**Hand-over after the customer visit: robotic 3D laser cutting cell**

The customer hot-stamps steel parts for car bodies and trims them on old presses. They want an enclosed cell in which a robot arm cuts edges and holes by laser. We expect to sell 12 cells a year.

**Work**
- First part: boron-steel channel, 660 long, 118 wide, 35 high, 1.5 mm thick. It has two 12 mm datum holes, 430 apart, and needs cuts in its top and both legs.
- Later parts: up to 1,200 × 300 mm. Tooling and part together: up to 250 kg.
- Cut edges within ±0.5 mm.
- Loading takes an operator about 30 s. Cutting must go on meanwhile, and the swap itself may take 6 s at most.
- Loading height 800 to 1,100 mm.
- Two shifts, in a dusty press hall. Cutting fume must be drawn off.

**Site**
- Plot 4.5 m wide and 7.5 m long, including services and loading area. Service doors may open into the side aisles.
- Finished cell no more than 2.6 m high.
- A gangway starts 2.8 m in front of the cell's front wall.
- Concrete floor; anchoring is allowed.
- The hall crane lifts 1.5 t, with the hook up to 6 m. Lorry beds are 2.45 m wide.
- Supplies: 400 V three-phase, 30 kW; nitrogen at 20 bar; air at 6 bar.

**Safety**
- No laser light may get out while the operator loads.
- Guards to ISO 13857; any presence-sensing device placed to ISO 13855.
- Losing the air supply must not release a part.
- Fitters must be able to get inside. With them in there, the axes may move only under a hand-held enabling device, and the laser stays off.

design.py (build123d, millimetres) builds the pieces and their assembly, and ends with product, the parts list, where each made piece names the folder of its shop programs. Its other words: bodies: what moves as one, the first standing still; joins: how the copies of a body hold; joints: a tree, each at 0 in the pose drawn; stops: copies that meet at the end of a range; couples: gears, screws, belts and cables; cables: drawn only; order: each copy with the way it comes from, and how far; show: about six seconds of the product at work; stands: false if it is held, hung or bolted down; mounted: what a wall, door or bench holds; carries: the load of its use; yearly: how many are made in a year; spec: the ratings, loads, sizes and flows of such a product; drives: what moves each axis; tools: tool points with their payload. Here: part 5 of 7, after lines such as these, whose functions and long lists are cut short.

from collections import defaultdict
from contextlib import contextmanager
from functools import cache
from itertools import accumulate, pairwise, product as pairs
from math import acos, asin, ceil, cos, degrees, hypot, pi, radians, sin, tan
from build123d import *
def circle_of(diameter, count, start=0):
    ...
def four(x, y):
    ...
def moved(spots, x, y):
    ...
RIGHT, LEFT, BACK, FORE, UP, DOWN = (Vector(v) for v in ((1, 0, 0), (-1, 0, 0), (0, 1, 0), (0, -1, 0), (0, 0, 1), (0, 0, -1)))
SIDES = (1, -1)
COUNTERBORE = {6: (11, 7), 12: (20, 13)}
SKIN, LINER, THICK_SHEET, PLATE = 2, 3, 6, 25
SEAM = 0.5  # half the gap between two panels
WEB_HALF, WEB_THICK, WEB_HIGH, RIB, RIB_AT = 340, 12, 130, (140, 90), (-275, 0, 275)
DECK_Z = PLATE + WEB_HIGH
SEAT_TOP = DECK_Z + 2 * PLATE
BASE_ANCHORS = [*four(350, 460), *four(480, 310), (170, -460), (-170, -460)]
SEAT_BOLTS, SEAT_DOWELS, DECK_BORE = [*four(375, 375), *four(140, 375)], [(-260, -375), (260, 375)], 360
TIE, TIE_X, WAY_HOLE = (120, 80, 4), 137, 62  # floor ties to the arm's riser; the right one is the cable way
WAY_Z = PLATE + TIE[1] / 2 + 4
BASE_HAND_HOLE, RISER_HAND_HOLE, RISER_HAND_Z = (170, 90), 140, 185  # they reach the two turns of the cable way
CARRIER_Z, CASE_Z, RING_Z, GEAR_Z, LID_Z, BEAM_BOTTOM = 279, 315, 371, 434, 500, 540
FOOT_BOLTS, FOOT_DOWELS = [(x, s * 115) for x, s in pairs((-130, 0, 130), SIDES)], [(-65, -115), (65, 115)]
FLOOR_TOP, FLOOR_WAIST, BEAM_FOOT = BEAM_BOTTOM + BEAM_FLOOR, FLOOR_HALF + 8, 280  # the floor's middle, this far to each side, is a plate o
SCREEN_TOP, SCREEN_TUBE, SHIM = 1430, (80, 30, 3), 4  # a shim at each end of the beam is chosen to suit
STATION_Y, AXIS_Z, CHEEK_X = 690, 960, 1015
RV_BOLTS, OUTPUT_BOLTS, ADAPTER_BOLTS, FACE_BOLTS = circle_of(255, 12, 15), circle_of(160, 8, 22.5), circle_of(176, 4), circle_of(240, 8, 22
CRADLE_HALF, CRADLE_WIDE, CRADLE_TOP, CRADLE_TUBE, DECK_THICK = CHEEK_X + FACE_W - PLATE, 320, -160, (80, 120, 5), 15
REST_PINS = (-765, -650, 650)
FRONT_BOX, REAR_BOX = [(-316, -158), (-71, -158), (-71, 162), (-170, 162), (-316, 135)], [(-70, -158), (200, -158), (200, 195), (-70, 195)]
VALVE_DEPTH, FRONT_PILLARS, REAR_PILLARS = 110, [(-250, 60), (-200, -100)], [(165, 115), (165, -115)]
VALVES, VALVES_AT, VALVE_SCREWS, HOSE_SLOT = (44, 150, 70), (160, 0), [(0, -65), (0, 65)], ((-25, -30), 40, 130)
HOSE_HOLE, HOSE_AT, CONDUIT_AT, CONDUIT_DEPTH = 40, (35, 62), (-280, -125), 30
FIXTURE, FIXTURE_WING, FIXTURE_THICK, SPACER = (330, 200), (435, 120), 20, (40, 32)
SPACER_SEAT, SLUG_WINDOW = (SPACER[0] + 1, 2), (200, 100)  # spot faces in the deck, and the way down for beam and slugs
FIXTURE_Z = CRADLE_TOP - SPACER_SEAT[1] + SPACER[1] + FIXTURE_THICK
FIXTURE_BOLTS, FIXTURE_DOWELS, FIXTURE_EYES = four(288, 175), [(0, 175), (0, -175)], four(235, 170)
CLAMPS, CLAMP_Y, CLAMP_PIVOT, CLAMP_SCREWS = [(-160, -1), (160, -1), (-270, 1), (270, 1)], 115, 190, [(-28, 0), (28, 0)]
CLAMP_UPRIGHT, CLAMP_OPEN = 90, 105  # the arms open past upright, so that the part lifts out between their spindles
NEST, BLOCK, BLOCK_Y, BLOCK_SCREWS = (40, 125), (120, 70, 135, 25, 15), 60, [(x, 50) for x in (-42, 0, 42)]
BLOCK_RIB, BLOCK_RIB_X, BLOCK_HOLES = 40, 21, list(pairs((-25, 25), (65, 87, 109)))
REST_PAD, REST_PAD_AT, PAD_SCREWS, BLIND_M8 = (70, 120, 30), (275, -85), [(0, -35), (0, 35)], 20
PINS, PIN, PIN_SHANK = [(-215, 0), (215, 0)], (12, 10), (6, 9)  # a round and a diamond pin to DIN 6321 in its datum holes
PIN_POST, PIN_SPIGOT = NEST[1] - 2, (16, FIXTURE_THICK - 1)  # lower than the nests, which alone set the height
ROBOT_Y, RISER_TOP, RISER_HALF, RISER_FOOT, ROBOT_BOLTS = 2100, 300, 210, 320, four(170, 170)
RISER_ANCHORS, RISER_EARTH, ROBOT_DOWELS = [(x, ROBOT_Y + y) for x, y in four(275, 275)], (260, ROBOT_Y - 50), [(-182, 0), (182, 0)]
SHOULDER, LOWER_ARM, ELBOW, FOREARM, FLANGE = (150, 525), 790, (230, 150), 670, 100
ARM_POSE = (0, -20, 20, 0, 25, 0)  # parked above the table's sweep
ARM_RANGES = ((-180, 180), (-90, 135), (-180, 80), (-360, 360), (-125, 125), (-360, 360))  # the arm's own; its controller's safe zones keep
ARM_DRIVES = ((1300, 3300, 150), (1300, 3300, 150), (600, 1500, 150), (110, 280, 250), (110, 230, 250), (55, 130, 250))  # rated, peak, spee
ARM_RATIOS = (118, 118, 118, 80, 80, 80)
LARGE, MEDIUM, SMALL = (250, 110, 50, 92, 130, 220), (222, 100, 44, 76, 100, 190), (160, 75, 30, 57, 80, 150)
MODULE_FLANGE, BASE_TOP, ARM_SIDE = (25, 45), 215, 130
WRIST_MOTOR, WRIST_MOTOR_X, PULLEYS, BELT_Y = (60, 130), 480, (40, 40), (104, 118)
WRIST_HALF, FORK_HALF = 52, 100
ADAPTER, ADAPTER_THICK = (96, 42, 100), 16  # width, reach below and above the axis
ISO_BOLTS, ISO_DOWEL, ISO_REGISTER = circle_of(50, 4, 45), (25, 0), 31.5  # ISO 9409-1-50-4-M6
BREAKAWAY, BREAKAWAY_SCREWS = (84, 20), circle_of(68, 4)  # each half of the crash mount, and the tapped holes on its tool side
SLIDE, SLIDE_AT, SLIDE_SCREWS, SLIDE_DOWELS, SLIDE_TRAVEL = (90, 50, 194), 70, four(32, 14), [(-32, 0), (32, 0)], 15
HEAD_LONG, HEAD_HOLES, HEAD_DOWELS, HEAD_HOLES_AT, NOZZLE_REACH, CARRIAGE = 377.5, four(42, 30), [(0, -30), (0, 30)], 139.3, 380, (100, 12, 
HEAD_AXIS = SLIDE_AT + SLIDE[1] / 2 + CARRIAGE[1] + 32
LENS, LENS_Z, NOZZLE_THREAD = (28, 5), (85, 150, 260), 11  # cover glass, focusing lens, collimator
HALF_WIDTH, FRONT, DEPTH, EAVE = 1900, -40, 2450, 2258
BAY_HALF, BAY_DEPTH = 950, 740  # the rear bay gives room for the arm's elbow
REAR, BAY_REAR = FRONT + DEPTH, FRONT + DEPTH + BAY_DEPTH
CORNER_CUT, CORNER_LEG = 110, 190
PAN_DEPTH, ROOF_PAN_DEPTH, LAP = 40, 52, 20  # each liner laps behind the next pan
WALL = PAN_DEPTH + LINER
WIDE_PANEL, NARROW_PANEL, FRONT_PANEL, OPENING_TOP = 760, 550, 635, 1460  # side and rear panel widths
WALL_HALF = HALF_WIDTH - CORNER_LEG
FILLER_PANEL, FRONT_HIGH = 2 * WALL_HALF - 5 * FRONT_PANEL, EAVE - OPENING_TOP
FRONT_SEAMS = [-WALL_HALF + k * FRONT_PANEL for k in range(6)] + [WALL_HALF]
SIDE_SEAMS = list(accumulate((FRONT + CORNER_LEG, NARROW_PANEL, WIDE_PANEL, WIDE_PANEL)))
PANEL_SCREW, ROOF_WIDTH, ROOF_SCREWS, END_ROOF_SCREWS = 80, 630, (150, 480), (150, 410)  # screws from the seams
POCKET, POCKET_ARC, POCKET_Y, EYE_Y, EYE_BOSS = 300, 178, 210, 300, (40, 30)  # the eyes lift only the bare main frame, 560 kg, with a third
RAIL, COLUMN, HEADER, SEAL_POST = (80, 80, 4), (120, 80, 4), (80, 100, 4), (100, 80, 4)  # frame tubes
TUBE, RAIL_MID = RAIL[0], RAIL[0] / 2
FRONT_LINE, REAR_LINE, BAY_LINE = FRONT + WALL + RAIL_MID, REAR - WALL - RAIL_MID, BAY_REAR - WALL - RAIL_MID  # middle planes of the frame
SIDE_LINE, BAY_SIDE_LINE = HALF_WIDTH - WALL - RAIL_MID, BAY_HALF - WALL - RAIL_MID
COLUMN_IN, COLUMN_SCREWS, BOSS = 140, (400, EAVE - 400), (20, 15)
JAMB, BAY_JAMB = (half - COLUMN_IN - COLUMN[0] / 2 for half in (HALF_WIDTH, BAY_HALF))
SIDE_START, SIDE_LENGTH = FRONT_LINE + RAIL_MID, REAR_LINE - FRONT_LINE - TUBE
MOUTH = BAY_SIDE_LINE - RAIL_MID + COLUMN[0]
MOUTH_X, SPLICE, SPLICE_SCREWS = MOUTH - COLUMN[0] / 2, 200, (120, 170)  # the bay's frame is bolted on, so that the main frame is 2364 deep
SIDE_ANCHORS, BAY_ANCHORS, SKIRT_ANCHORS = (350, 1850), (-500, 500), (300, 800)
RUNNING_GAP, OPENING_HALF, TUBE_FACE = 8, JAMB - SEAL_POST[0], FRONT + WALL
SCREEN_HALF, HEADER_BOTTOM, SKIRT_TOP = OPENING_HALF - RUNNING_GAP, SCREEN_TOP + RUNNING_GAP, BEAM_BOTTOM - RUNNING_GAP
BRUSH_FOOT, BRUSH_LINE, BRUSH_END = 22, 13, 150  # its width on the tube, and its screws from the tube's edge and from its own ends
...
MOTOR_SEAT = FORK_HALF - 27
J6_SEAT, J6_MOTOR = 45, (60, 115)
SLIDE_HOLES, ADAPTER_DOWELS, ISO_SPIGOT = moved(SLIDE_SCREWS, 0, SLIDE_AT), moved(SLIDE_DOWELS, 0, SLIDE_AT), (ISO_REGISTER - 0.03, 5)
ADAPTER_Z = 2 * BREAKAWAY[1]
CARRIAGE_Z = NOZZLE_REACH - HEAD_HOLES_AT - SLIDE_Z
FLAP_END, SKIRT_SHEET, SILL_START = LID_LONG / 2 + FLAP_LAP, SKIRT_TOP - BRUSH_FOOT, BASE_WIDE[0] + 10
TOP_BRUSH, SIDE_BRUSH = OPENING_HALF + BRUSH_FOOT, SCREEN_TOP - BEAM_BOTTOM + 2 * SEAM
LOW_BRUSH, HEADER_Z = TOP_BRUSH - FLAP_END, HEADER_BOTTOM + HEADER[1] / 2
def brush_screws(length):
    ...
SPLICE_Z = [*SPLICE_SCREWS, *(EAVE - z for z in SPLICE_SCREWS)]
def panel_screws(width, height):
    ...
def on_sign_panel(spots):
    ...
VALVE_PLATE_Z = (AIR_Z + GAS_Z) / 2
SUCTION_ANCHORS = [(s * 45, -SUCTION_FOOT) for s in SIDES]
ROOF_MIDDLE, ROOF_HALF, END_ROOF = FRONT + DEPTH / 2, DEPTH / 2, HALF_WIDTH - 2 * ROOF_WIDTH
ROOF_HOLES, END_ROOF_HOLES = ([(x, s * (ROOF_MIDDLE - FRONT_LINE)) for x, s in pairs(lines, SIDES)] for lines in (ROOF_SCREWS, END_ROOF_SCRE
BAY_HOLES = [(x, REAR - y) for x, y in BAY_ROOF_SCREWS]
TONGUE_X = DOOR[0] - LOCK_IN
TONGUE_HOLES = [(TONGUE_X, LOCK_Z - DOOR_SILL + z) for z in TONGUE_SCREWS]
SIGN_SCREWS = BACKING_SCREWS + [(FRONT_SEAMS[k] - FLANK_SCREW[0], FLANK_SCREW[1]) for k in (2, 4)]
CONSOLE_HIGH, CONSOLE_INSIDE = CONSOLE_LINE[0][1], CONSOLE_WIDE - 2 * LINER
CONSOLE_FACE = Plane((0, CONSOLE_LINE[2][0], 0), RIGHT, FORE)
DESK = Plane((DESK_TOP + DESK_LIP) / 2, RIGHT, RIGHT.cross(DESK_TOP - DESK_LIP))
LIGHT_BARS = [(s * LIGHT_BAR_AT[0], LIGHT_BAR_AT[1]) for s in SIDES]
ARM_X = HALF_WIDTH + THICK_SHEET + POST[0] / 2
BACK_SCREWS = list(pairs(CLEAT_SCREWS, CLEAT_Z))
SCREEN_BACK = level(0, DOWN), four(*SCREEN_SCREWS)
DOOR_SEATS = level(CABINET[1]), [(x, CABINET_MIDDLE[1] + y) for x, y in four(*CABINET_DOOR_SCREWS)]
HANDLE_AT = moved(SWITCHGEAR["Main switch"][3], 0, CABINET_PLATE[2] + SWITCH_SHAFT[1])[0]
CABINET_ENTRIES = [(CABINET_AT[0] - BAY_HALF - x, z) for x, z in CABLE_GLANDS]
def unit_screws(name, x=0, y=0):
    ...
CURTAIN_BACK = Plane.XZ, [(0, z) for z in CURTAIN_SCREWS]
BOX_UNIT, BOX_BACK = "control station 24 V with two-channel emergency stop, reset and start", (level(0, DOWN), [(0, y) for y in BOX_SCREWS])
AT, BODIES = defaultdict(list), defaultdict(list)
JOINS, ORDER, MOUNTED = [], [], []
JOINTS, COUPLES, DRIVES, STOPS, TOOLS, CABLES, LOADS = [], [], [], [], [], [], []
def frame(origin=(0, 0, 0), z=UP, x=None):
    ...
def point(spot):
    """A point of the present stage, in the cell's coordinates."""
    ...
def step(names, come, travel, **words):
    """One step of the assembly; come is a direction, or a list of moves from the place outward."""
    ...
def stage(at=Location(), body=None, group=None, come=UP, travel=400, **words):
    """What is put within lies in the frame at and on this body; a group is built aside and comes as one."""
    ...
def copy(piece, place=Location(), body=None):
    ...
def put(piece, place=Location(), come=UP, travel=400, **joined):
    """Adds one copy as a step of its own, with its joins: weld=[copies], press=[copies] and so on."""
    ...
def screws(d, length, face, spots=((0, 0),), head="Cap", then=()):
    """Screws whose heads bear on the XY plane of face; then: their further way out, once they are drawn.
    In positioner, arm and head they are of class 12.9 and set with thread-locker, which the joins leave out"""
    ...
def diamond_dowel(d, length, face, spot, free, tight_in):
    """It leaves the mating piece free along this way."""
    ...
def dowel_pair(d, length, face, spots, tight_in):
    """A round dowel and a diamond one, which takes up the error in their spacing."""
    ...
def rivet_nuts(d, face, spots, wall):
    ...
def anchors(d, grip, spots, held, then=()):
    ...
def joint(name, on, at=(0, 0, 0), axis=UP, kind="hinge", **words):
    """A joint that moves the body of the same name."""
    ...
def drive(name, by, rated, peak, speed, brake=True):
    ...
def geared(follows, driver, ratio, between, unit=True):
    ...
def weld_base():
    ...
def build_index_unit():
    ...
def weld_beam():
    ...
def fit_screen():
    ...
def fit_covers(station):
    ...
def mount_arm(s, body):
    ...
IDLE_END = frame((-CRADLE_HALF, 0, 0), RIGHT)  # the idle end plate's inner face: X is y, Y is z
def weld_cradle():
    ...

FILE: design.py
def build_fixture(body, shut):
    put("Fixture plate", Pos(0, 0, -FIXTURE_THICK))
    for spot in NESTS:
        put("Nest post", Pos(spot))
    for s in SIDES:
        put("Rest pad", Pos(s * REST_PAD_AT[0], REST_PAD_AT[1]))
    screws(8, 35, frame((0, 0, -FIXTURE_THICK), DOWN, LEFT), NESTS + PAD_HOLES)
    for spot, piece in zip(PINS, ("Round pin", "Diamond pin")):
        with stage(Pos(spot), group=f"{piece} {body}"):
            stem = put("Pin post")
            put(piece, Pos(0, 0, PIN_POST), press=[stem])
    screws(8, 16, frame((0, 0, -FIXTURE_THICK), DOWN), PINS, "Washer")
    for s in SIDES:
        with stage(Pos(0, s * BLOCK_Y) * Rot(0, 0, 90 - 90 * s)):
            with stage(group=f"block {body} {s}"):
                block = put("Locating block")
                for side in SIDES:
                    put("Block rib", frame((side * BLOCK_RIB_X - THICK_SHEET / 2, *BLOCK[3:]), RIGHT), BACK, weld=[block])
            screws(8, 30, Pos(0, 0, BLOCK[4]), BLOCK_SCREWS)
    step([copy("Fixture eye", Pos(spot)) for spot in FIXTURE_EYES], UP, 60)
    if shut:
        put("Workpiece", Pos(0, 0, NEST[1]), rests=[f"Nest post-{len(AT['Nest post']) - k}" for k in range(len(NESTS))])
    raised = 0 if shut else CLAMP_UPRIGHT
    for k, (x, side) in enumerate(CLAMPS):
        name = f"clamp {body[-1]}{k + 1}"
        with stage(clamp_place(x, side)):
            swung = Pos(0, 0, CLAMP_PIVOT) * Rot(raised, 0, 0)
            unit = [copy("Clamp body"), copy("Clamp arm", swung, name)]
            step(unit, UP, 300)
            screws(8, 25, Pos(0, 0, 10), CLAMP_SCREWS)
            if x < 0 < side:
                with stage(body=name):
                    put("Clamp lever", swung, [RIGHT * 20, UP * 200], press=unit[1:])
            joint(name, body, (0, 0, CLAMP_PIVOT), RIGHT, range=[-raised, CLAMP_OPEN - raised])
            drive(name, unit, 55, 55, 120, brake=False)


def build_station(station):
    body = f"trunnion {station}"
    mount_arm(1, body)
    with stage(Pos(0, -STATION_Y, AXIS_Z), body):
        with stage(group=f"frame {station}", come=[LEFT * 30, FORE * 900]):
            deck = weld_cradle()
        screws(16, 50, frame((CRADLE_HALF, 0, 0), LEFT), FACE_BOLTS, then=[LEFT * 120])
    mount_arm(-1, body)
    with stage(Pos(0, -STATION_Y, AXIS_Z), body):
        with stage(IDLE_END):
            screws(16, 50, Location(), FACE_BOLTS)
            put("Valve block", Pos(VALVES_AT))
            screws(6, 25, Pos(*VALVES_AT, 12), VALVE_SCREWS)
            step([copy("Cover pillar", Pos(spot)) for spot in FRONT_PILLARS + REAR_PILLARS], UP, 200)
            rear_holes = [((REAR_BOX[0][0], CONDUIT_AT[1], CONDUIT_DEPTH - VALVE_DEPTH), RIGHT), *(((REAR_BOX[1][0], s * HOSE_AT[0], -HOSE_AT[1]), LEFT) for s in SIDES)]
            for piece, pillars, holes in (("Rear valve cover", REAR_PILLARS, rear_holes), ("Front valve cover", FRONT_PILLARS, [((*CONDUIT_AT, 0), DOWN)])):
                with stage(Pos(0, 0, VALVE_DEPTH), group=f"{piece} {station}", travel=200):
                    cover = put(piece)
                    for spot, inward in holes:
                        put("Cover grommet", frame(spot, inward), -inward, 20, snap=[cover])
                screws(6, 12, Pos(0, 0, VALVE_DEPTH), pillars, "Button")
        pins = list(pairs(REST_PINS, (s * (CRADLE_WIDE - CRADLE_TUBE[0] / 2) for s in SIDES)))
        step([copy("Rest pin", Pos(*spot, CRADLE_TOP)) for spot in pins], UP, 100)
        screws(8, 55, Pos(0, 0, CRADLE_TOP + 44), pins)
        dowel_pair(16, 60, Pos(0, 0, CRADLE_TOP - DECK_THICK), FIXTURE_DOWELS, deck)
        step([copy("Fixture spacer", Pos(*spot, CRADLE_TOP - SPACER_SEAT[1])) for spot in FIXTURE_BOLTS], UP, 100)
        with stage(Pos(0, 0, FIXTURE_Z)):
            with stage(group=f"fixture {station}"):
                build_fixture(body, shut=station == "A")
            screws(12, 65, Location(), FIXTURE_BOLTS)
    fit_covers(station)
    LOADS.append({"on": [deck], "newtons": 2500})


STATIONS = {"B": Location(), "A": Rot(0, 0, 180)}


def build_positioner():
    with stage(group="common base"):
        floor, rear_web, deck = weld_base()
        riser, walls, top, ties = weld_riser(floor, rear_web)
    anchors(16, PLATE, BASE_ANCHORS + RISER_ANCHORS, [floor, riser])
    dowel_pair(12, 40, Pos(0, 0, DECK_Z + PLATE - 22), SEAT_DOWELS, deck)
    dowel_pair(12, 40, Pos(0, ROBOT_Y, RISER_TOP - 22), ROBOT_DOWELS, top)
    put("Way bush", frame((TIE_X, WEB_HALF - WEB_THICK, WAY_Z), BACK), [FORE * 60, Vector(-TIE_X, -200), UP * 400], snap=[rear_web])
    put("Way bush", frame((TIE_X, ROBOT_Y - RISER_HALF + WEB_THICK, WAY_Z), FORE), [BACK * 60, Vector(-TIE_X, 0, RISER_HAND_Z - WAY_Z), BACK * 600], snap=walls[:1])
    put("Way bush", frame((RISER_HALF, ROBOT_Y + TIE_X, WAY_Z), LEFT), RIGHT, snap=walls[1:2])
    put("Slug tray", Pos(0, SLUG_TRAY_Y, PLATE + TIE[1]), rests=ties)
    with stage(group="index unit"):
        build_index_unit()
    screws(16, 45, Pos(0, 0, SEAT_TOP), SEAT_BOLTS)
    with stage(body="table"):
        with stage(group="beam", travel=500):
            weld_beam()
        screws(16, 45, Pos(0, 0, FLOOR_TOP), FOOT_BOLTS)
        for station, place in STATIONS.items():
            with stage(place):
                build_station(station)
        fit_screen()


def weld_riser(floor, rear_web):
    ties = [put("Floor tie", lying((s * TIE_X, WEB_HALF, PLATE + TIE[1] / 2), BACK), BACK, weld=[floor, rear_web]) for s in SIDES]
    with stage(Pos(0, ROBOT_Y)):
        foot = put("Riser foot", come=DOWN, weld=ties)
        walls = []
        for k in range(4):
            with stage(Rot(0, 0, 90 * k)):
                walls.append(put("Riser wall", frame((0, WEB_THICK - RISER_HALF, PLATE), FORE), weld=[foot, *(() if k else ties)]))
        top = put("Riser top", Pos(0, 0, RISER_TOP - PLATE), weld=walls)
    put("Earth stud", Pos(*RISER_EARTH, PLATE), weld=[foot])
    return foot, walls, top, ties


# The frames of the arm's base and of its six links, as parked: X forward, Z up.
LINKS = list(accumulate((Rot(0, 0, ARM_POSE[0]), Pos(SHOULDER[0], 0, SHOULDER[1]) * Rot(0, ARM_POSE[1], 0), Pos(0, 0, LOWER_ARM) * Rot(0, ARM_POSE[2], 0), Pos(ELBOW[0], 0, ELBOW[1]) * Rot(ARM_POSE[3], 0, 0),
                         Pos(FOREARM, 0, 0) * Rot(0, ARM_POSE[4], 0), Pos(FLANGE, 0, 0) * Rot(ARM_POSE[5], 0, 0)), lambda a, b: a * b, initial=Pos(0, ROBOT_Y, RISER_TOP) * Rot(0, 0, -90)))
LINK_BODIES = ("ground", "J1", "J2", "J3", "J4", "J5", "J6")
TOOL = LINKS[6] * frame(z=RIGHT)
HEAD = TOOL * frame((0, HEAD_AXIS, NOZZLE_REACH), DOWN, LEFT)


def point_on_head(x, z):
    return [round(v, 3) for v in (HEAD * Pos(x, 0, z)).position]


def mount_robot():
    """The arm comes as one unit; the bolts between its castings and reducers are left out"""
    parts = []

    def part(link, piece, place=Location(), body=None):
        parts.append(copy(piece, LINKS[link] * place, body or LINK_BODIES[link]))
        return parts[-1]

    def spins(name, link, place):
        with stage(LINKS[link] * place):
            joint(name, LINK_BODIES[link])

    part(0, "Robot base")
    part(0, "Connector plate", frame((-215, 0, 95), LEFT))
    part(1, "Turret")
    part(2, "Lower arm")
    for z, *_ in HUBS:
        part(2, "Hub cover", frame((0, HUB_OUTSIDE, z), BACK))
    part(3, "Elbow housing")
    x, y0, y1, z0, z1, _ = ELBOW_ROWS[0]
    part(3, "Elbow cover", frame((x, (y0 + y1) / 2, (z0 + z1) / 2), LEFT))
    part(4, "Forearm")
    part(5, "Wrist housing")
    for k, axis in enumerate((UP, BACK, BACK, RIGHT, BACK, RIGHT)):
        with stage(LINKS[k + 1]):
            joint(LINK_BODIES[k + 1], LINK_BODIES[k], axis=axis, range=[limit - ARM_POSE[k] for limit in ARM_RANGES[k]])

    # J1 to J4: the link that carries case and motor, the link on the carrier, and the module's place on the first
    modules = (("Large", LARGE, 1, 0, frame((0, 0, BASE_TOP), UP, LEFT)), ("Large", LARGE, 1, 2, frame((SHOULDER[0], ARM_SIDE, SHOULDER[1]), FORE, UP)),
               ("Medium", MEDIUM, 3, 2, frame((0, ARM_SIDE, 0), FORE, LEFT)), ("Small", SMALL, 3, 4, frame((ELBOW[0], 0, ELBOW[1]), LEFT, UP)))
    motors = []
    for k, (kind, size, link, other, place) in enumerate(modules):
        name, seat = f"J{k + 1} rotor", place * Pos(size[3], 0, size[1])
        case = part(link, f"{kind} reducer case", place)
        carrier = part(link, f"{kind} reducer carrier", place, LINK_BODIES[other])
        motors.append([part(link, f"{kind} servo", seat), part(link, f"{kind} rotor", seat, name)])
        spins(name, link, seat)
        geared(name, f"J{k + 1}", ARM_RATIOS[k], [motors[-1][1], case if link > other else carrier])

    seat, wave_at = frame((WRIST_MOTOR_X, MOTOR_SEAT, 0), FORE), frame((FOREARM, 0, 0), BACK)
    motors.append([part(4, "Wrist servo", seat), part(4, "Wrist rotor", seat, "J5 rotor")])
    belt = part(4, "Wrist belt", frame((WRIST_MOTOR_X, BELT_Y[0] + 1, 0), BACK))
    part(4, "Belt cover", frame((WRIST_MOTOR_X, FORK_HALF, 0), BACK))
    part(4, "J5 spline", wave_at)
    cup, wave = part(4, "J5 flexspline", wave_at, "J5"), part(4, "J5 wave generator", wave_at, "J5 wave")
    spins("J5 wave", 4, wave_at)
    spins("J5 rotor", 4, frame((WRIST_MOTOR_X, 0, 0), BACK))
    geared("J5 wave", "J5", -ARM_RATIOS[4], [wave, cup])
    COUPLES.append({"follows": "J5 rotor", "drive": "J5 wave", "between": [motors[-1][1], wave], "belt": belt})

    seat = frame((J6_SEAT, 0, 0), LEFT)
    motors.append([part(5, "J6 servo", seat), part(5, "J6 rotor", seat, "J6 rotor")])
    part(5, "J6 spline", frame(z=RIGHT))
    flange = part(6, "Tool flange", frame(z=RIGHT))
    spins("J6 rotor", 5, seat)
    geared("J6 rotor", "J6", ARM_RATIOS[5], [motors[-1][1], flange])
    for k, motor in enumerate(motors):
        drive(f"J{k + 1}", motor, *ARM_DRIVES[k])
    step(parts, UP, 600)
    for x, y in ROBOT_BOLTS:
        screws(20, 50, Pos(x, ROBOT_Y + y, RISER_TOP + PLATE), then=[RIGHT * 2 * x])


def mount_head():
    with stage(TOOL, "J6"):
        step([copy("Breakaway base"), copy("Breakaway plate", Pos(0, 0, BREAKAWAY[1]))], UP, 100)
        screws(6, 20, Pos(0, 0, BREAKAWAY[1] - COUNTERBORE[6][1]), ISO_BOLTS, then=[UP * ADAPTER_Z])
    with stage(TOOL * Pos(0, 0, ADAPTER_Z), "J6"):
        with stage(group="slide"):
            adapter = put("Head adapter")
            diamond_dowel(6, 20, frame((0, 0, 13), DOWN), ISO_DOWEL, Vector(ISO_DOWEL), adapter)
            dowel_pair(6, 20, Pos(0, 0, ADAPTER_THICK - 13), ADAPTER_DOWELS, adapter)
            unit = [copy("Slide body", Pos(0, SLIDE_AT, ADAPTER_THICK)), copy("Slide carriage", Pos(0, SLIDE_AT, ADAPTER_THICK + CARRIAGE_Z), "head slide")]
            step(unit, UP, 300)
            screws(6, 25, frame(z=DOWN, x=LEFT), SLIDE_HOLES)
        screws(6, 25, Pos(0, 0, ADAPTER_THICK), BREAKAWAY_SCREWS)
        joint("head slide", "J6", (0, SLIDE_AT, CARRIAGE_Z), kind="slide", range=[-SLIDE_TRAVEL, SLIDE_TRAVEL])
        drive("head slide", unit, 350, 900, 175)
    with stage(HEAD, "head slide"):
        dowel_pair(6, 16, frame((0, -32 - 9, HEAD_HOLES_AT), BACK), HEAD_DOWELS, unit[1])
        head = [copy("Cutting head"), copy("Ceramic ring"), copy("Nozzle"), *(copy("Lens", Pos(0, 0, z)) for z in LENS_Z)]
        step(head, BACK, 200)
        screws(6, 20, frame((0, -22, HEAD_HOLES_AT), BACK), HEAD_HOLES)
        TOOLS.append({"on": head[2], "at": point((0, 0, 0)), "payload_kg": 17})  # what slide and head leave of the arm's 25 kg


def lying(start, way):
    """The place of a frame tube that runs this way with its Y up."""
    return frame(start, way, UP.cross(way))


def weld_frame():
    top, sill = EAVE - RAIL_MID, RAIL_MID
    jambs = [put("Jamb", Pos(s * (HALF_WIDTH - COLUMN_IN), FRONT_LINE)) for s in SIDES]
    header = put("Header", lying((-JAMB, FRONT_LINE, HEADER_Z), RIGHT), FORE, weld=jambs)
    seals = [put("Seal post", frame((s * (JAMB - SEAL_POST[0] / 2), FRONT_LINE, 0), UP, RIGHT * s), FORE, weld=[jamb, header]) for s, jamb in zip(SIDES, jambs)]
    front = put("Front beam", lying((-JAMB, FRONT_LINE, top), RIGHT), FORE, weld=jambs)
    posts, mouths, sills = [], [], []
    for s, jamb in zip(SIDES, jambs):
        rails = [put("Side sill mirrored" if s > 0 else "Side sill", lying((s * SIDE_LINE, SIDE_START, sill), BACK), BACK, weld=[jamb]),
                 put("Side beam", frame((s * SIDE_LINE, SIDE_START, top), BACK, RIGHT * s), BACK, weld=[jamb])]
        for k, y in enumerate(SIDE_SEAMS[1:3]):
            put("Lock stud" if s > 0 and k == 0 else "Wall stud", Pos(s * SIDE_LINE, y, TUBE), RIGHT * s, weld=rails)
        posts.append(put("Corner post", frame((s * (HALF_WIDTH - COLUMN_IN), REAR_LINE, 0), UP, LEFT), BACK, weld=rails))
        short = put("Rear sill", frame((s * MOUTH, REAR_LINE, sill), RIGHT * s, BACK), BACK, weld=posts[-1:])
        if s > 0:
            put("Earth stud", Pos(*FRAME_EARTH, TUBE), weld=[short])
        mouths.append(put("Mouth post", Pos(s * MOUTH_X, REAR_LINE), BACK, weld=[short]))
        sills.append(rails[0])
    rear = put("Rear beam", lying((-JAMB, REAR_LINE, top), RIGHT), weld=posts + mouths)
    beams = {}
    for k in range(-2, 3):
        beams[k] = beam = put("Lifting beam" if abs(k) == 1 else "Roof beam", lying((k * ROOF_WIDTH, SIDE_START, top), BACK), weld=[front, rear])
        if abs(k) == 1:
            put("Eye boss", Pos(k * ROOF_WIDTH, EYE_Y, EAVE + LINER - EYE_BOSS[1]), weld=[beam])
    return sills, seals, header, beams


def weld_bay():
    top, sill, root = EAVE - RAIL_MID, RAIL_MID, REAR_LINE + RAIL_MID
    posts = [put("Corner post", frame((s * (BAY_HALF - COLUMN_IN), BAY_LINE, 0), UP, LEFT)) for s in SIDES]
    rails = [put(piece, lying((-BAY_JAMB, BAY_LINE, z), RIGHT), BACK, weld=posts) for piece, z in (("Bay sill", sill), ("Bay beam", top))]
    for (s, corner), (z, up) in pairs(zip(SIDES, posts), ((sill, 1), (top, -1))):
        side = put("Bay side rail mirrored" if s > 0 else "Bay side rail", lying((s * BAY_SIDE_LINE, root + WEB_THICK, z), BACK), FORE, weld=[corner])
        put("Splice plate", frame((s * BAY_SIDE_LINE, root + WEB_THICK / 2, z - up * RAIL_MID), FORE * s * up, RIGHT * s), FORE, weld=[side])
    return rails[0]


def fit_brush(piece, length, tube, start, end, inward):
    """A brush on a tube's front face, between two points (x, z) of its edge; inward is the way to the screen."""
    along = inward.cross(FORE)
    origin = min((Vector(x, TUBE_FACE, z) for x, z in (start, end)), key=along.dot)
    with stage(frame(origin, along, inward)):
        spots = [(-BRUSH_LINE, -z) for z in brush_screws(length)]
        rivet_nuts(5, frame(z=BACK), spots, tube)
        put(piece, come=BACK, travel=20)
        screws(5, 10, frame((0, 3, 0), BACK), spots, "Button")


def fit_skirts():
    for s, (skirt, strip) in zip(SIDES, (("Tunnel skirt", "Tunnel flap"), ("Inner skirt", "Skirt flap"))):
        out = RIGHT * s
        with stage(group=f"skirt {s}", come=out, travel=1600):
            sill = put("Skirt sill", lying((s * SILL_START, FRONT_LINE, RAIL_MID), out))
            studs = [put("Skirt stud", Pos(s * x, FRONT_LINE, TUBE), weld=[sill]) for x in (SILL_START + TUBE, SKIRT_SEAM, SKIRT_END - TUBE)]
            top = put("Skirt rail", frame((s * SKIRT_START, FRONT_LINE, SKIRT_TOP - RAIL_MID), out, BACK), weld=studs)
            face = TUBE_FACE - LINER
            sheets = [put(piece, frame((0, face + LINER / 2, 0), FORE * s, out), FORE, weld=[sill, top]) for piece in (skirt, "Outer skirt")]
            put(strip, frame((0, face - FLAP * (s < 0), 0), FORE * s, out), FORE, glue=sheets[:1])
            fit_brush("Low brush", LOW_BRUSH, top, (s * FLAP_END, SKIRT_TOP), (s * TOP_BRUSH, SKIRT_TOP), UP)
            put("Station switch", frame((s * SWITCH_AT[0], SWITCH_AT[1], SKIRT_TOP - TUBE), DOWN), [DOWN * SWITCH[1], BACK * 200])
        anchors(12, RAIL[2], [(s * (SILL_START + x), FRONT_LINE) for x in SKIRT_ANCHORS], [sill], [UP * TUBE, BACK * 200])


def wall_frame(start, inward):
    return frame(start, inward, UP.cross(inward))


def hang_panel(kind, start, inward, width, height=EAVE, hinged=False, cover=None, first=False):
    """cover: the end of the panel, 0 or its width, that is slid into an inside corner; first: no liner or post lies behind the seam at its start."""
    with stage(wall_frame(start, inward)):
        come, travel = (DOWN, 300) if cover is None else (LEFT if cover else RIGHT, 900)
        with stage(group=f"{kind} panel {len(AT[kind + ' pan']) + 1}", come=come, travel=travel):
            pan = put(f"{kind} pan")
            liner = put(f"{kind} liner", Pos(0, 0, PAN_DEPTH), weld=[pan])
            if kind == "Duct":
                put("Duct spigot", frame((*DUCT_AT, SPIGOT[1]), DOWN), DOWN, weld=[pan, liner])
            if first:
                put("Seam strip", Pos(0, 0, PAN_DEPTH), weld=[pan])
            if cover is not None:
                put("Corner cover", frame((cover, 0, 0), BACK, DOWN if cover else RIGHT), DOWN, weld=[pan])
            if kind == "Sign":
                put("Monitor bracket", frame((*on_sign_panel([(MONITOR_BRACKET_X, MONITOR_Z + MONITOR[1] / 2 + SEAM)])[0], 0), DOWN, LEFT), DOWN, weld=[pan])
            if hinged:
                for z in HINGE_Z:
                    x = width - RAIL_MID - HINGE_REACH
                    block = put("Hinge block", frame((x - WEB_THICK / 2, z, 0), RIGHT, DOWN), DOWN, weld=[pan])
                    put("Hinge pin half", frame((x, z, -HINGE_OUT), BACK, UP), DOWN, weld=[block])
            if kind == "Fibre":
                put("Valve plate", frame((WIDE_PANEL + VALVE_X, VALVE_PLATE_Z, 0), DOWN, LEFT), DOWN, weld=[pan])
            rivet_nuts(6, Pos(0, 0, WALL), panel_screws(width, height), liner)
            for spot in {"Cable": CABLE_GLANDS, "Fibre": FIBRE_GLANDS}.get(kind, ()):
                put("Plug grommet" if (kind, spot) == ("Cable", CABLE_GLANDS[1]) else "Wall grommet", Pos(spot), DOWN, 80, snap=[liner])
        screws(6, 16, Pos(0, 0, WALL + RAIL[2]), panel_screws(width, height), "Washer", [UP * TUBE])
    return pan


LOCK_SEAT = frame((SIDE_LINE, SIDE_SEAMS[1] + RAIL_MID, LOCK_Z), BACK, RIGHT)
STOP_SEAT = frame((SIDE_LINE - RAIL_MID, SIDE_SEAMS[1], CABIN_STOP_Z), LEFT, FORE)

def hang_door(column, surround):
    edge = SIDE_SEAMS[2] + RAIL_MID
    pivot = (HALF_WIDTH + HINGE_OUT, edge + HINGE_REACH, 0)
    with stage(LOCK_SEAT):
        rivet_nuts(6, Location(), [(0, y) for y in LOCK_SCREWS], "Lock stud-1")
        put("Guard lock", come=[UP * 100, RIGHT * 400])
        screws(6, 55, Pos(0, 0, 44), [(0, y) for y in LOCK_SCREWS], then=[RIGHT * 400])
    with stage(body="door"):
        with stage(group="door", come=[UP * (HINGE_PIN[1] + 5), RIGHT * 400], turn={"at": list(pivot), "axis": list(UP), "angle": 30}), stage(wall_frame((HALF_WIDTH + DOOR_GAP + WALL, edge, DOOR_SILL), LEFT)):
            pan = put("Door pan")
            liner = put("Door liner", Pos(0, 0, PAN_DEPTH), weld=[pan])
            handle = put("Door handle", frame((TONGUE_X, LOCK_Z - HANDLE[1] / 2, 0), DOWN, BACK), DOWN, weld=[pan])
            for z in HINGE_Z:
                put("Hinge socket half", frame((-HINGE_REACH, z - DOOR_SILL, WALL + DOOR_GAP - HINGE_OUT), BACK, RIGHT), LEFT, weld=[pan])
            rivet_nuts(6, Pos(0, 0, WALL), TONGUE_HOLES, liner)
            seal = put("Door seal", Pos(DOOR[0] / 2, EAVE / 2 - DOOR_SILL, WALL), glue=[liner])
            put("Lock tongue", Pos(TONGUE_X, LOCK_Z - DOOR_SILL, WALL))
            screws(6, 16, Pos(0, 0, WALL + 4), TONGUE_HOLES, "Button")
    joint("door", "ground", pivot, range=[0, DOOR_SWING], holds_by="hand", lifts_off=True)  # shut, it is held by the guard lock on its tongue
    STOPS.extend([{"joint": "door", "at": 0, "between": [seal, surround]}, {"joint": "door", "at": DOOR_SWING, "between": [handle, column]}])


def lay_roof():
    top = EAVE + LINER + ROOF_PAN_DEPTH
    liner_at = Pos(0, 0, ROOF_PAN_DEPTH + LINER / 2)
    cassettes = [("Left roof", (x, ROOF_MIDDLE), RIGHT) for x in (-2 * ROOF_WIDTH, 0)] + [("Right roof", (x, ROOF_MIDDLE), RIGHT) for x in (-ROOF_WIDTH, ROOF_WIDTH)]
    cassettes = [("Bay roof", (0, REAR), RIGHT), *cassettes, *(("End roof", (s * 2 * ROOF_WIDTH, ROOF_MIDDLE), RIGHT * s) for s in (-1, 1))]
    for k, (kind, spot, way) in enumerate(cassettes):
        holes = {"Bay roof": BAY_HOLES, "End roof": END_ROOF_HOLES}.get(kind, ROOF_HOLES)
        with stage(frame((*spot, top), DOWN, way)):
            with stage(group=f"roof cassette {k + 1}", come=DOWN):
                pan = put(f"{kind} pan")
                if kind == "Left roof":
                    put("Pocket wall", Pos(ROOF_WIDTH, ROOF_MIDDLE - POCKET_Y) * Rot(0, 0, 180 - POCKET_ARC / 2), weld=[pan])
                    liner = put("Roof liner", liner_at * frame((ROOF_WIDTH, 0, 0), DOWN, LEFT), weld=[pan])
                elif kind == "Right roof":
                    put("Pocket wall", Pos(0, ROOF_MIDDLE - POCKET_Y) * Rot(0, 0, -POCKET_ARC / 2), weld=[pan])
                    liner = put("Roof liner", liner_at, weld=[pan])
                else:
                    liner = put(f"{kind} liner", liner_at, weld=[pan])
                rivet_nuts(6, Pos(0, 0, top - EAVE), holes, liner)
            for x, y in holes:
                across, along = spot[0] + way.X * x, spot[1] - way.X * y
                inward = 150 if along > DOOR_MIDDLE else 0
                by_door = [UP * TUBE, UP * 30 + BACK * way.X * inward, RIGHT * way.X * (500 - across), BACK * way.X * (along - inward - DOOR_MIDDLE), UP * 100, RIGHT * way.X * HALF_WIDTH]
                screws(6, 16, Pos(x, y, top - EAVE + RAIL[2]), head="Washer", then=by_door)
    for s in SIDES:
        put("Lifting eye", Pos(s * ROOF_WIDTH, EYE_Y, EAVE + LINER))


def put_display(case, glass, place):
    """A bought display, whose glass is bonded in."""
    unit = [copy(case, place), copy(glass, place)]
    step(unit, UP, 300)
    JOINS.append([*unit, "glue"])


def fit_sign():
    with stage(frame((0, FRONT, 0), FORE)):
        with stage(group="sign"):
            backing = put("Sign backing", Pos(0, BACKING_Z))
            put("Sign box", frame((0, SIGN_Z, LINER + SIGN_DEPTH), DOWN, LEFT), weld=[backing])
            rivet_nuts(6, frame(z=DOWN, x=LEFT), [(-x, z) for x, z in SIGN_SCREWS], backing)
        put_display("Monitor", "Monitor screen", Pos(0, MONITOR_Z))
        inside, by_roof = frame((0, 0, -SKIN), DOWN, LEFT), [DOWN * 200, RIGHT * 200, BACK * 800]
        screws(6, 12, inside, [(-x, z) for x, z in SIGN_SCREWS], "Button", by_roof)
        screws(4, 10, inside, [(x, MONITOR_Z + z) for x, z in four(VESA / 2, VESA / 2)], "Button", by_roof)


def valve_frame(z):
    return frame((VALVE_X, BAY_REAR + THICK_SHEET, z), BACK, LEFT)


def erect_cabin():
    fit_skirts()
    MOUNTED.extend(put("Scrap tray", Pos(s * TRAY_AT[0], TRAY_AT[1]), RIGHT * s, 1500) for s in SIDES)
    duct = put("Suction duct", Pos(SUCTION_AT), LEFT, 1000)
    anchors(10, SKIN, moved(SUCTION_ANCHORS, *SUCTION_AT), [duct], [UP * 30, FORE * 150, LEFT * 400])
    with stage(group="cabin frame", travel=2400):
        sills, seals, header, beams = weld_frame()
        for s, seal in zip(SIDES, seals):
            fit_brush("Top brush", TOP_BRUSH, header, (0, HEADER_BOTTOM), (s * TOP_BRUSH, HEADER_BOTTOM), DOWN)
            fit_brush("Side brush", SIDE_BRUSH, seal, (s * OPENING_HALF, BEAM_BOTTOM - SEAM), (s * OPENING_HALF, SCREEN_TOP + SEAM), LEFT * s)
            with stage(frame((s * 2 * ROOF_WIDTH, LAMP_Y, EAVE - TUBE), DOWN)):
                rivet_nuts(6, Location(), [(0, y) for y in LAMP_SCREWS], beams[2 * s])
                put("Cabin lamp")
                screws(6, 16, Pos(0, 0, 6), [(0, y) for y in LAMP_SCREWS], "Button")
        for piece, k in (("Camera", -2), ("Fibre hanger", 0)):
            seat = frame((k * ROOF_WIDTH, CAMERA_Y, EAVE - TUBE), DOWN)
            rivet_nuts(6, seat, CENTRE, beams[k])
            put(piece, seat, DOWN)
        with stage(STOP_SEAT):
            spots = [(0, y) for y in CABIN_STOP_SCREWS]
            rivet_nuts(6, Location(), spots, "Lock stud-1")
            put("Cabin stop")
            screws(6, 12, Pos(0, 0, 3), spots, "Button")
    with stage(group="bay frame", come=BACK, travel=900):
        bay_sill = weld_bay()
    screws(10, 20, frame((0, REAR_LINE + RAIL_MID - COLUMN[2], 0), FORE), list(pairs((MOUTH_X, -MOUTH_X), SPLICE_Z)), "Washer", [FORE * TUBE])
    for s, sill in zip(SIDES, sills):
        anchors(12, RAIL[2], [(s * SIDE_LINE, y) for y in SIDE_ANCHORS], [sill], [UP * TUBE, RIGHT * s * 200])
    anchors(12, RAIL[2], [(x, BAY_LINE) for x in BAY_ANCHORS], [bay_sill], [UP * TUBE, BACK * 200])

    for kind, (left, right) in reversed(list(zip(("Front", "Flank", "Sign", "Flank", "Front", "Filler"), pairwise(FRONT_SEAMS)))):
        hang_panel(kind, (right, FRONT, OPENING_TOP), BACK, right - left, FRONT_HIGH)
    for kind, (start, end) in zip(("Narrow", "Inlet", "Inlet"), pairwise(SIDE_SEAMS)):
        hang_panel(kind, (-HALF_WIDTH, start, 0), RIGHT, end - start, first=start == SIDE_SEAMS[0])
    hang_panel("Duct", (-WALL_HALF, REAR, 0), FORE, WIDE_PANEL)
    hang_panel("Narrow", (-BAY_HALF, REAR, 0), RIGHT, NARROW_PANEL, cover=0)
    hang_panel("Fibre", (-WIDE_PANEL, BAY_REAR, 0), FORE, WIDE_PANEL)
    hang_panel("Inlet", (0, BAY_REAR, 0), FORE, WIDE_PANEL)
    hang_panel("Cable", (BAY_HALF, REAR, 0), FORE, WIDE_PANEL)
    hang_panel("Narrow", (BAY_HALF, REAR + NARROW_PANEL, 0), LEFT, NARROW_PANEL, cover=NARROW_PANEL, first=True)
    hang_panel("Wide", (HALF_WIDTH, SIDE_SEAMS[3], 0), LEFT, WIDE_PANEL, hinged=True, first=True)
    surround = hang_panel("Doorway", (HALF_WIDTH, SIDE_SEAMS[2], 0), LEFT, WIDE_PANEL)
    hang_panel("Narrow", (HALF_WIDTH, SIDE_SEAMS[1], 0), LEFT, NARROW_PANEL)
    columns = {}
    for s, (half, y, inward) in pairs(SIDES, ((HALF_WIDTH, FRONT, BACK), (HALF_WIDTH, REAR, FORE), (BAY_HALF, BAY_REAR, FORE))):
        seats = [Vector(s * (half - COLUMN_IN), y, z) + inward * WALL for z in COLUMN_SCREWS]
        with stage(group=f"corner {s} {y}", come=-inward):
            columns[s, y] = column = put("Corner column", frame((s * half, y, 0), UP, inward if s * inward.Y > 0 else LEFT * s))
            for seat in seats:
                put("Column boss", frame(seat, inward), inward, weld=[column])
            if s > 0 and y == FRONT:
                weld_console_arm(column)
        for seat in seats:
            screws(6, 16, frame(seat + inward * COLUMN[2], inward), head="Washer", then=[inward * TUBE])
    screws(10, 20, frame((JAMB + COLUMN[0] - COLUMN[2], FRONT_LINE, CONSOLE_RIB_Z), LEFT), [(y, 0) for y in CONSOLE_RIB_SCREWS], then=[LEFT * (COLUMN[0] + 30), BACK * 400, UP * 900])
    for piece, z in (("Air unit", AIR_Z), ("Gas valve", GAS_Z)):
        with stage(valve_frame(z)):
            put(piece)
            screws(5, 8, Pos(0, 0, 3), LINE_VALVE_SCREWS, "Button")
    fit_sign()
    lay_roof()
    hang_door(columns[1, REAR], surround)


def weld_console_arm(column):
    put("Console rib", Pos(HALF_WIDTH, FRONT, CONSOLE_RIB_Z), LEFT, weld=[column])
    plate = put("Console arm plate", frame((HALF_WIDTH, FRONT + (CORNER_CUT + CORNER_LEG) / 2, CONSOLE_ARM_Z), RIGHT), RIGHT, weld=[column])
    arm = put("Console arm", frame((ARM_X, CONSOLE_AT[1] + THICK_SHEET, CONSOLE_ARM_Z), BACK), RIGHT, weld=[plate])
    put("Console back", frame(CONSOLE_AT, FORE), FORE, weld=[arm])


def fit_device(piece, face, x, y, wall=SKIN):
    put(piece, face.location * Pos(x, y, wall - SKIN), face.z_dir, 80)
    put("Lock ring", face.location * Pos(x, y, -SKIN), [face.z_dir * -50, BACK * 300 + UP * (60 if face is DESK else 0)])


def fit_console():
    with stage(Pos(CONSOLE_AT)):
        with stage(group="console", come=FORE):
            front = put("Console front")
            sides = [put("Console side", frame((x, 0, 0), RIGHT), way, weld=[front]) for x, way in ((CONSOLE_INSIDE / 2, RIGHT), (-CONSOLE_WIDE / 2, LEFT))]
            put("Console floor", come=DOWN, weld=sides)
            for z in CLEAT_Z:
                put("Console cleat", frame((0, 0, z), FORE), BACK, weld=sides)
            for s, side in zip(SIDES, sides):
                rivet_nuts(6, frame((s * CONSOLE_WIDE / 2, 0, 0), RIGHT * s), [(y, s * z) for y, z in HANGER_SCREWS], side)
            with stage(group="shelf", come=DOWN):
                shelf = put("Shelf", frame(SHELF_AT, DOWN))
                for s in SIDES:
                    put("Shelf hanger", frame((s * (CONSOLE_WIDE + THICK_SHEET) / 2, 0, 0), RIGHT), weld=[shelf])
                    put("Shelf rib", frame((s * (CONSOLE_WIDE + THICK_SHEET) / 2 - THICK_SHEET / 2, SHELF_AT[1], SHELF_AT[2] - SKIN - SHELF_RIB[1] / 2), RIGHT), DOWN, weld=[shelf])
            for s in SIDES:
                screws(6, 16, frame((s * (CONSOLE_WIDE / 2 + THICK_SHEET), 0, 0), RIGHT * s), [(y, s * z) for y, z in HANGER_SCREWS], "Button")
            put("Button strip", DESK.location, DESK.z_dir)
            for piece, x in (*DESK_DEVICES.items(), ("Red button", SECOND_RED)):
                fit_device(piece, DESK, x, 0, 2 * SKIN)
            for piece, x in FACE_DEVICES.items():
                fit_device(piece, CONSOLE_FACE, x, FACE_DEVICE_Z)
            fit_device("Beacon", level(CONSOLE_HIGH), *BEACON_AT)
            with stage(CONSOLE_FACE.location):
                put_display("Touch panel", "Touch screen", Pos(0, SCREEN_Z))
                screws(4, 10, frame((0, SCREEN_Z, -SKIN), DOWN), SCREEN_BACK[1], "Button")
                for spot in LIGHT_BARS:
                    put("Light bar", Pos(spot), glue=[front])
        screws(6, 12, frame((0, THICK_SHEET, 0), BACK, LEFT), BACK_SCREWS, "Button")


CABINET_FRAME = frame((CABINET_AT[0], CABINET_AT[1] - CABINET[1] / 2, 0), BACK, LEFT)


def place_services():
    with stage(group="cabinet", come=BACK, travel=900), stage(CABINET_FRAME):
        cabinet = put("Cabinet")
        for out, spot in pairs((LEFT, RIGHT), SIDE_ENTRIES):
            put("Supply gland" if (out, spot) == (LEFT, SIDE_ENTRIES[1]) else "Cable gland", frame(out * (CABINET[0] / 2) + Vector(0, *spot), -out), out, 20, snap=[cabinet])
        for piece, spot in zip(("Entry gland", "Plug gland", "Entry gland"), CABINET_ENTRIES):
            put(piece, Pos(spot), DOWN, 20, snap=[cabinet])
        with stage(Pos(0, CABINET_PLATE[2], 20)):
            plate = put("Mounting plate", travel=600)
            rivet_nuts(5, Pos(0, 0, LINER), [spot for name, unit in SWITCHGEAR.items() for x, y in unit[3] for spot in unit_screws(name, x, y)], plate)
            screws(8, 16, Pos(0, 0, LINER), four(*CABINET_STUDS))
            for name, unit in SWITCHGEAR.items():
                for x, y in unit[3]:
                    put(name, Pos(x, y, LINER), travel=600)
                    screws(5, 10, Pos(0, 0, LINER + 3), unit_screws(name, x, y), "Button")
    anchors(10, SKIN, [(CABINET_AT[0] - x, CABINET_AT[1] - CABINET[1] / 2 + z) for x, z in CABINET_ANCHORS], [cabinet], [UP * 100, BACK * 600])
    with stage(CABINET_FRAME * Pos(0, 0, CABINET[1])):
        with stage(group="cabinet door", travel=450):
            door = put("Cabinet door")
            put("Switch handle", Pos(*HANDLE_AT, SKIN), travel=450)
            put("Lock ring", Pos(HANDLE_AT), DOWN, 450)
            with stage(Pos(0, PENDANT_Z, SKIN)):
                rivet_nuts(5, Location(), HOLDER_SCREWS, door)
                holder = put("Pendant holder")
                screws(5, 10, Pos(0, 0, 3), HOLDER_SCREWS, "Button")
        screws(6, 12, Pos(0, 0, SKIN), DOOR_SEATS[1], "Button")
        put("Teach pendant", Pos(0, PENDANT_Z, SKIN + 4), [BACK * 100, UP * 200], rests=[holder])
    for piece, spot in (("Dust filter", FILTER_AT), ("Laser source", SOURCE_AT), ("Chiller", CHILLER_AT)):
        MOUNTED.append(put(piece, Pos(spot), BACK, 900))


def post(piece, spot, top, lugs, heights):
    """A post with its foot and with a pair of lugs toward each way."""
    foot = put("Post foot", Pos(spot))
    tube = put(piece, Pos(*spot, FOOT_THICK), weld=[foot])
    for way, z in pairs(lugs, (heights[0], heights[1] - MESH_TUBE[0])):
        put("Post lug", frame(Vector(*spot, z) + way * (POST[0] / 2), UP, way), way, 60, weld=[tube])
    return foot, tube


def fix_post(spot, top, foot, tube):
    anchors(10, FOOT_THICK, [Vector(spot) + Vector(s * FOOT_HOLE, s * FOOT_HOLE) for s in SIDES], [foot])
    put("Post cap", Pos(*spot, top), travel=28, press=[tube])


def mesh_panel(kind, start, end, face, come, tagged=False, shift=0):
    """A panel between the screws at start and end; its mesh lies on the left of that line if face is 1."""
    span, size = (end - start).length, MESH_TUBE[0]
    low, high = LOW_PANEL if kind == "Low" else TALL_PANEL
    along = (end - start) / span
    with stage(group=f"{kind} panel {len(AT[kind + ' mesh']) + 1}", come=come, travel=80), stage(frame(start, UP, along)):
        bottom = put(f"{kind} rail", frame((-EAR, 0, low + size / 2), RIGHT, UP))
        stiles = [put("Low stile" if kind == "Low" else "Tall stile", Pos(x, 0, low + size), weld=[bottom]) for x in (STILE_GAP + size / 2, span - STILE_GAP - size / 2)]
        if kind != "Low":
            put(f"{kind} mid rail", frame((STILE_GAP + size, 0, MID_RAIL), RIGHT), BACK, weld=stiles)
        top = put(f"{kind} rail", frame((-EAR, 0, high - size / 2), RIGHT, UP), weld=stiles)
        sheet = put(f"{kind} mesh", frame((span / 2 + shift, face * size / 2, (low + high) / 2), BACK * face, LEFT * face), BACK * face, weld=[bottom, top, *stiles])
        if tagged:
            put("Warning tag", frame((span / 2, face * (size / 2 + SKIN), TAG_Z), BACK * face), BACK * face, weld=[sheet])
    return [(spot, z, along.cross(UP) * face + along * (s / 2)) for z, (s, spot) in pairs((low + size, high), zip(SIDES, (start, end)))]


def screw_panel(corners):
    for spot, z, open_side in corners:
        screws(8, 10, Pos(spot.X, spot.Y, z - MESH_TUBE[0] + MESH_TUBE[2]), head="Button", then=[UP * MESH_TUBE[0], open_side * 100, UP * POST_TOP])


def curtain_frame(s):
    slope = Vector(0, GATE_POST[1] - KNEE_POST[1], BAR_HIGH - BAR_LOW) / BAR_SPAN
    return frame((s * (KNEE_POST[0] - POST[0] / 2), KNEE_POST[1], BAR_LOW), slope, (LEFT * s).cross(slope))


def erect_fence():
    with stage(group="barrier", come=FORE, travel=2500):
        stubs = {s: post("Short post", (s * STUB_X, REAR_STUB_Y), STUB_TOP, [FORE], LOW_PANEL) for s in SIDES}
        put("Barrier rail", frame((POST[0] / 2 - STUB_X, REAR_STUB_Y, BARRIER_Z), RIGHT), BACK, weld=[tube for _, tube in stubs.values()])
    for s in SIDES:
        rear, front = (s * STUB_X, REAR_STUB_Y), (s * STUB_X, FRONT_STUB_Y)
        fix_post(rear, STUB_TOP, *stubs[s])
        corners = mesh_panel("Low", Vector(rear) + FORE * LUG_REACH, Vector(front) + BACK * LUG_REACH, -s, FORE)
        with stage(group=f"short post {s}", come=FORE):
            stub = post("Short post", front, STUB_TOP, [BACK], LOW_PANEL)
        fix_post(front, STUB_TOP, *stub)
        screw_panel(corners)

        inward = LEFT * s
        run = [("Fence post", FENCE_START, None, FORE, "Wide"), ("Fence post", BEND_POST, BACK, inward, "Wide"),
               ("Knee post", KNEE_POST, -inward, FORE, "Gate"), ("Button post" if s > 0 else "Gate post", GATE_POST, BACK, None, None)]
        corners = []
        for k, (piece, (x, y), behind, ahead, panel) in enumerate(run):
            spot = (s * x, y)
            with stage(group=f"fence post {s} {k}", come=-behind if behind else UP):
                parts = post(piece, spot, POST_TOP, [way for way in (behind, ahead) if way], TALL_PANEL)
                if not behind:  # a tube narrows the gap to the wall to 20
                    put("Wall stile", Pos(s * x, y + (POST[1] + MESH_TUBE[1]) / 2, TALL_PANEL[0]), BACK, weld=parts[1:])
                if piece != "Fence post":
                    rivet_nuts(6, frame(Vector(*spot, BAR_LOW if piece == "Knee post" else BAR_HIGH) + inward * (POST[0] / 2), inward), CENTRE, parts[1])
                if piece == "Button post":
                    with stage(frame((*spot, BUTTON_BOX_Z), FORE) * Pos(0, 0, POST[0] / 2)):
                        buttons = [copy(name, Pos(0, z, BUTTON_BOX[2])) for name, z in zip(("Box stop", "Box reset", "Box start", "Box legend"), (*BOX_BUTTONS, LEGEND_Z))]
                        step([copy("Button box"), copy("Box lid"), *buttons], UP, 100)
                        screws(6, 12, frame((0, 0, -POST[2]), DOWN), BOX_BACK[1], then=[DOWN * POST[0]])
            fix_post(spot, POST_TOP, *parts)
            screw_panel(corners)
            if panel:
                _, (x, y), next_behind, *_ = run[k + 1]
                corners = mesh_panel(panel, Vector(spot) + ahead * LUG_REACH, Vector(s * x, y) + next_behind * LUG_REACH, s, ahead, s > 0 and k != 1, MESH_SHIFT * (k == 1))

        with stage(curtain_frame(s)):
            with stage(group=f"curtain bar {s}", come=BACK):
                channel = put("Curtain channel")
                put("Channel cap", Pos(0, 0, BAR_SPAN + BAR_OVER[0]), weld=[channel])
                put("Light curtain", Pos(0, LINER, 0), BACK)
                screws(6, 12, frame(z=FORE), CURTAIN_BACK[1], "Button")
            screws(6, 12, frame((0, LINER, 0), BACK), [(0, 0), (0, -BAR_SPAN)], "Button")


build_positioner()
mount_robot()
mount_head()
erect_cabin()
fit_console()
place_services()
erect_fence()


# -------------------- Electrics, hoses and fibre

# Rails
#   400 V 3-phase, 63 A: shop supply (5 x 16 mm2) -> Main switch -> Branch breakers -> Laser source 25 A, Chiller 16 A, Dust filter 10 A and Power supply 6 A.
#   Earth: the supply's own core -> Earth bar -> cabinet, cabin frame, riser with table base, and beam; every 400 V cable has an earth core too.
#   400 V drive rail, 32 A: Branch breakers -> both Contactors in series -> Drive breakers -> Table drive 16 A, Arm drive unit 16 A and each Trunnion drive 10 A.
#   24 V, 40 A: Power supply -> Fuse module -> Height control 10 A, cabinet fan 2 A and Safety PLC 2 x 10 A.
#   The PLC's own fused outputs feed the drives' logic and brakes, sensor boards, valves, console, lamps, camera and monitor.
# Motors; each hybrid cable carries power, the 24 V brake and the absolute encoder, and ends in a keyed plug
#   Table servo, 38 A peak: Table drive (42 A), 4 x 4 mm2, through floor tie and table bore, with a free length for 180 degrees of twist.
#   Trunnion servos, 18 A peak: Trunnion drives (20 A), 4 x 1.5 mm2, the same way, then through beam, arm and hood.
#   J1 to J6, 25 A peak at most: Arm drive unit, one cable to the Connector plate, then the arm's harness through its hollow reducers.
#   Head slide, 8 A peak, and the nozzle's capacitive sensor: Height control, one cable over the Fibre hanger. The Arm drive unit gives it its commands.
# Sensors and valves
#   Eight clamp sensors of a station, 20 mA each, and its valve coils: black conduit, valve box, idle shaft, Sensor board, then one lead to the Safety PLC.
#   Station switches, Guard lock, Light curtains, Button box, Cabin stop and console: safe inputs of the Safety PLC, two channels each.
#   The crash mount's switch reaches the PLC by the slide's cable and the Height control, the Teach pendant by the Arm drive unit.
#   Gas valve and Air unit: one output and one input of the Safety PLC each. Without current the gas is shut off; the clamps stay locked without air.
#   The Chiller's flow switches and the Dust filter's pressure switch: a lead from each unit to an input of the Safety PLC; they are closed while water and air flow.
# A cable is drawn as one line with all its cores, and its plugs are left out
# Stop circuit
#   The Safety PLC has a lead to each Contactor (coil and mirror contact), and a two-channel lead to the Table drive, each Trunnion drive,
#   the Arm drive unit and the Height control (safe stop, torque off, brake and fieldbus). The clamps' valve coils hang on its safe outputs.
#   Any of the four stop buttons, a tripped crash mount or the open door stops every axis, then takes the torque off, shuts the brakes and
#   the clamps' valves, and drops both Contactors and the laser's enable.
#   With the console's key switch on teach, the door may be open: the axes move at 250 mm/s at most while the pendant's enabling switch is held, and the laser stays off.
#   While any of the Guard lock's four keys is out, the same holds with the door shut; the keys' contacts lie in series, in two channels.
#   A broken light curtain stops the table, the outer trunnion and its clamps until the reset at the gate, from where the whole bay is seen, is pressed.
#   The laser is enabled only while both Station switches see their wings: within 15 of a station at the screen's tips, where the brushes seal over 37.
#   Without cooling water or extraction the laser's enable drops and the Gas valve shuts.
#   The Table drive's safe limits slow the table to 2 degrees a second before each station; dog and stop blocks are for homing and for that speed.
ORANGE, LEAD, RUBBER, RED_HOSE, BLUE_HOSE, FIBRE = "#e8761e plastic", "#b9bbba plastic", "black rubber", "#d8302a plastic", "#2a55b8 plastic", "#f2d21c plastic"
EARTH, FIBRE_RADIUS = "#8fb82a plastic", 200
UNDER_ROOF, BEHIND_RAIL, WIRING_PLANE, SIDE_LEADS = EAVE - TUBE - 55, 177.5, 420, circle_of(24, 5)


def way(body, place, *spots):
    """Corners of a cable's way, given in the frame place and carried by this body."""
    return [(body, (place * Pos(spot)).position) for spot in spots]


def fixed(*spots):
    return way("ground", Location(), *spots)


def beside(route, a, b):
    """The same way, a to the side of it and b above it where it starts."""
    ways = [(q - p).normalized() for (_, p), (_, q) in pairwise(route)]
    side = (ways[0].cross(UP) if abs(ways[0].Z) < 0.9 else RIGHT).normalized()
    offset, shifted_route = side * a + side.cross(ways[0]) * b, []
    for (body, spot), u, v in zip(route, [ways[0], *ways], [*ways, ways[-1]]):
        knee = offset - u * (offset.dot(u + v) / u.dot(u + v))
        shifted_route.append((body, spot + knee))
        offset = knee - v * knee.dot(v)
    return shifted_route


def cable(d, finish, route, radius=None):
    """A cable along the route, with each corner rounded."""
    legs = [q - p for (_, p), (_, q) in pairwise(route)]
    marks = [(*route[0], legs[0])]
    for (body, spot), u, v in zip(route[1:], legs, legs[1:]):
        cut = min((radius or 4 * d) * tan(radians(u.get_angle(v)) / 2), 0.49 * u.length, 0.49 * v.length)
        marks += [(body, spot - u.normalized() * cut, u), (body, spot + v.normalized() * cut, v)] if cut > 1 else [(body, spot, v)]
    marks.append((*route[-1], legs[-1]))
    CABLES.append({"d": d, "finish": finish, "through": [[body, [round(c, 1) for c in spot], [round(c, 3) for c in along.normalized()]] for body, spot, along in marks]})


def terminal(unit, aside=0, k=0):
    """From a terminal of a unit in the cabinet out to the plane of the wiring."""
    _, high, depth, spots = SWITCHGEAR[unit]
    x, y = spots[k][0] + aside, CABINET_PLATE[2] + spots[k][1] + 20 - high / 2
    return way("ground", CABINET_FRAME, (x, y, depth + 11), (x, y, WIRING_PLANE))


def gland(k, a=0, b=0):
    """From the cabinet through the rear wall."""
    return beside(way("ground", CABINET_FRAME, (*CABINET_ENTRIES[k], WIRING_PLANE), (*CABINET_ENTRIES[k], -260)), a, b)


def side_entry(s, k, a=0, b=0):
    """From the cabinet out through its right or left side."""
    y, z = SIDE_ENTRIES[k]
    return beside(way("ground", CABINET_FRAME, (-s * 200, y, WIRING_PLANE), (-s * 200, y, z), (-s * (CABINET[0] / 2 + (100 if s > 0 else 40)), y, z)), a, b)
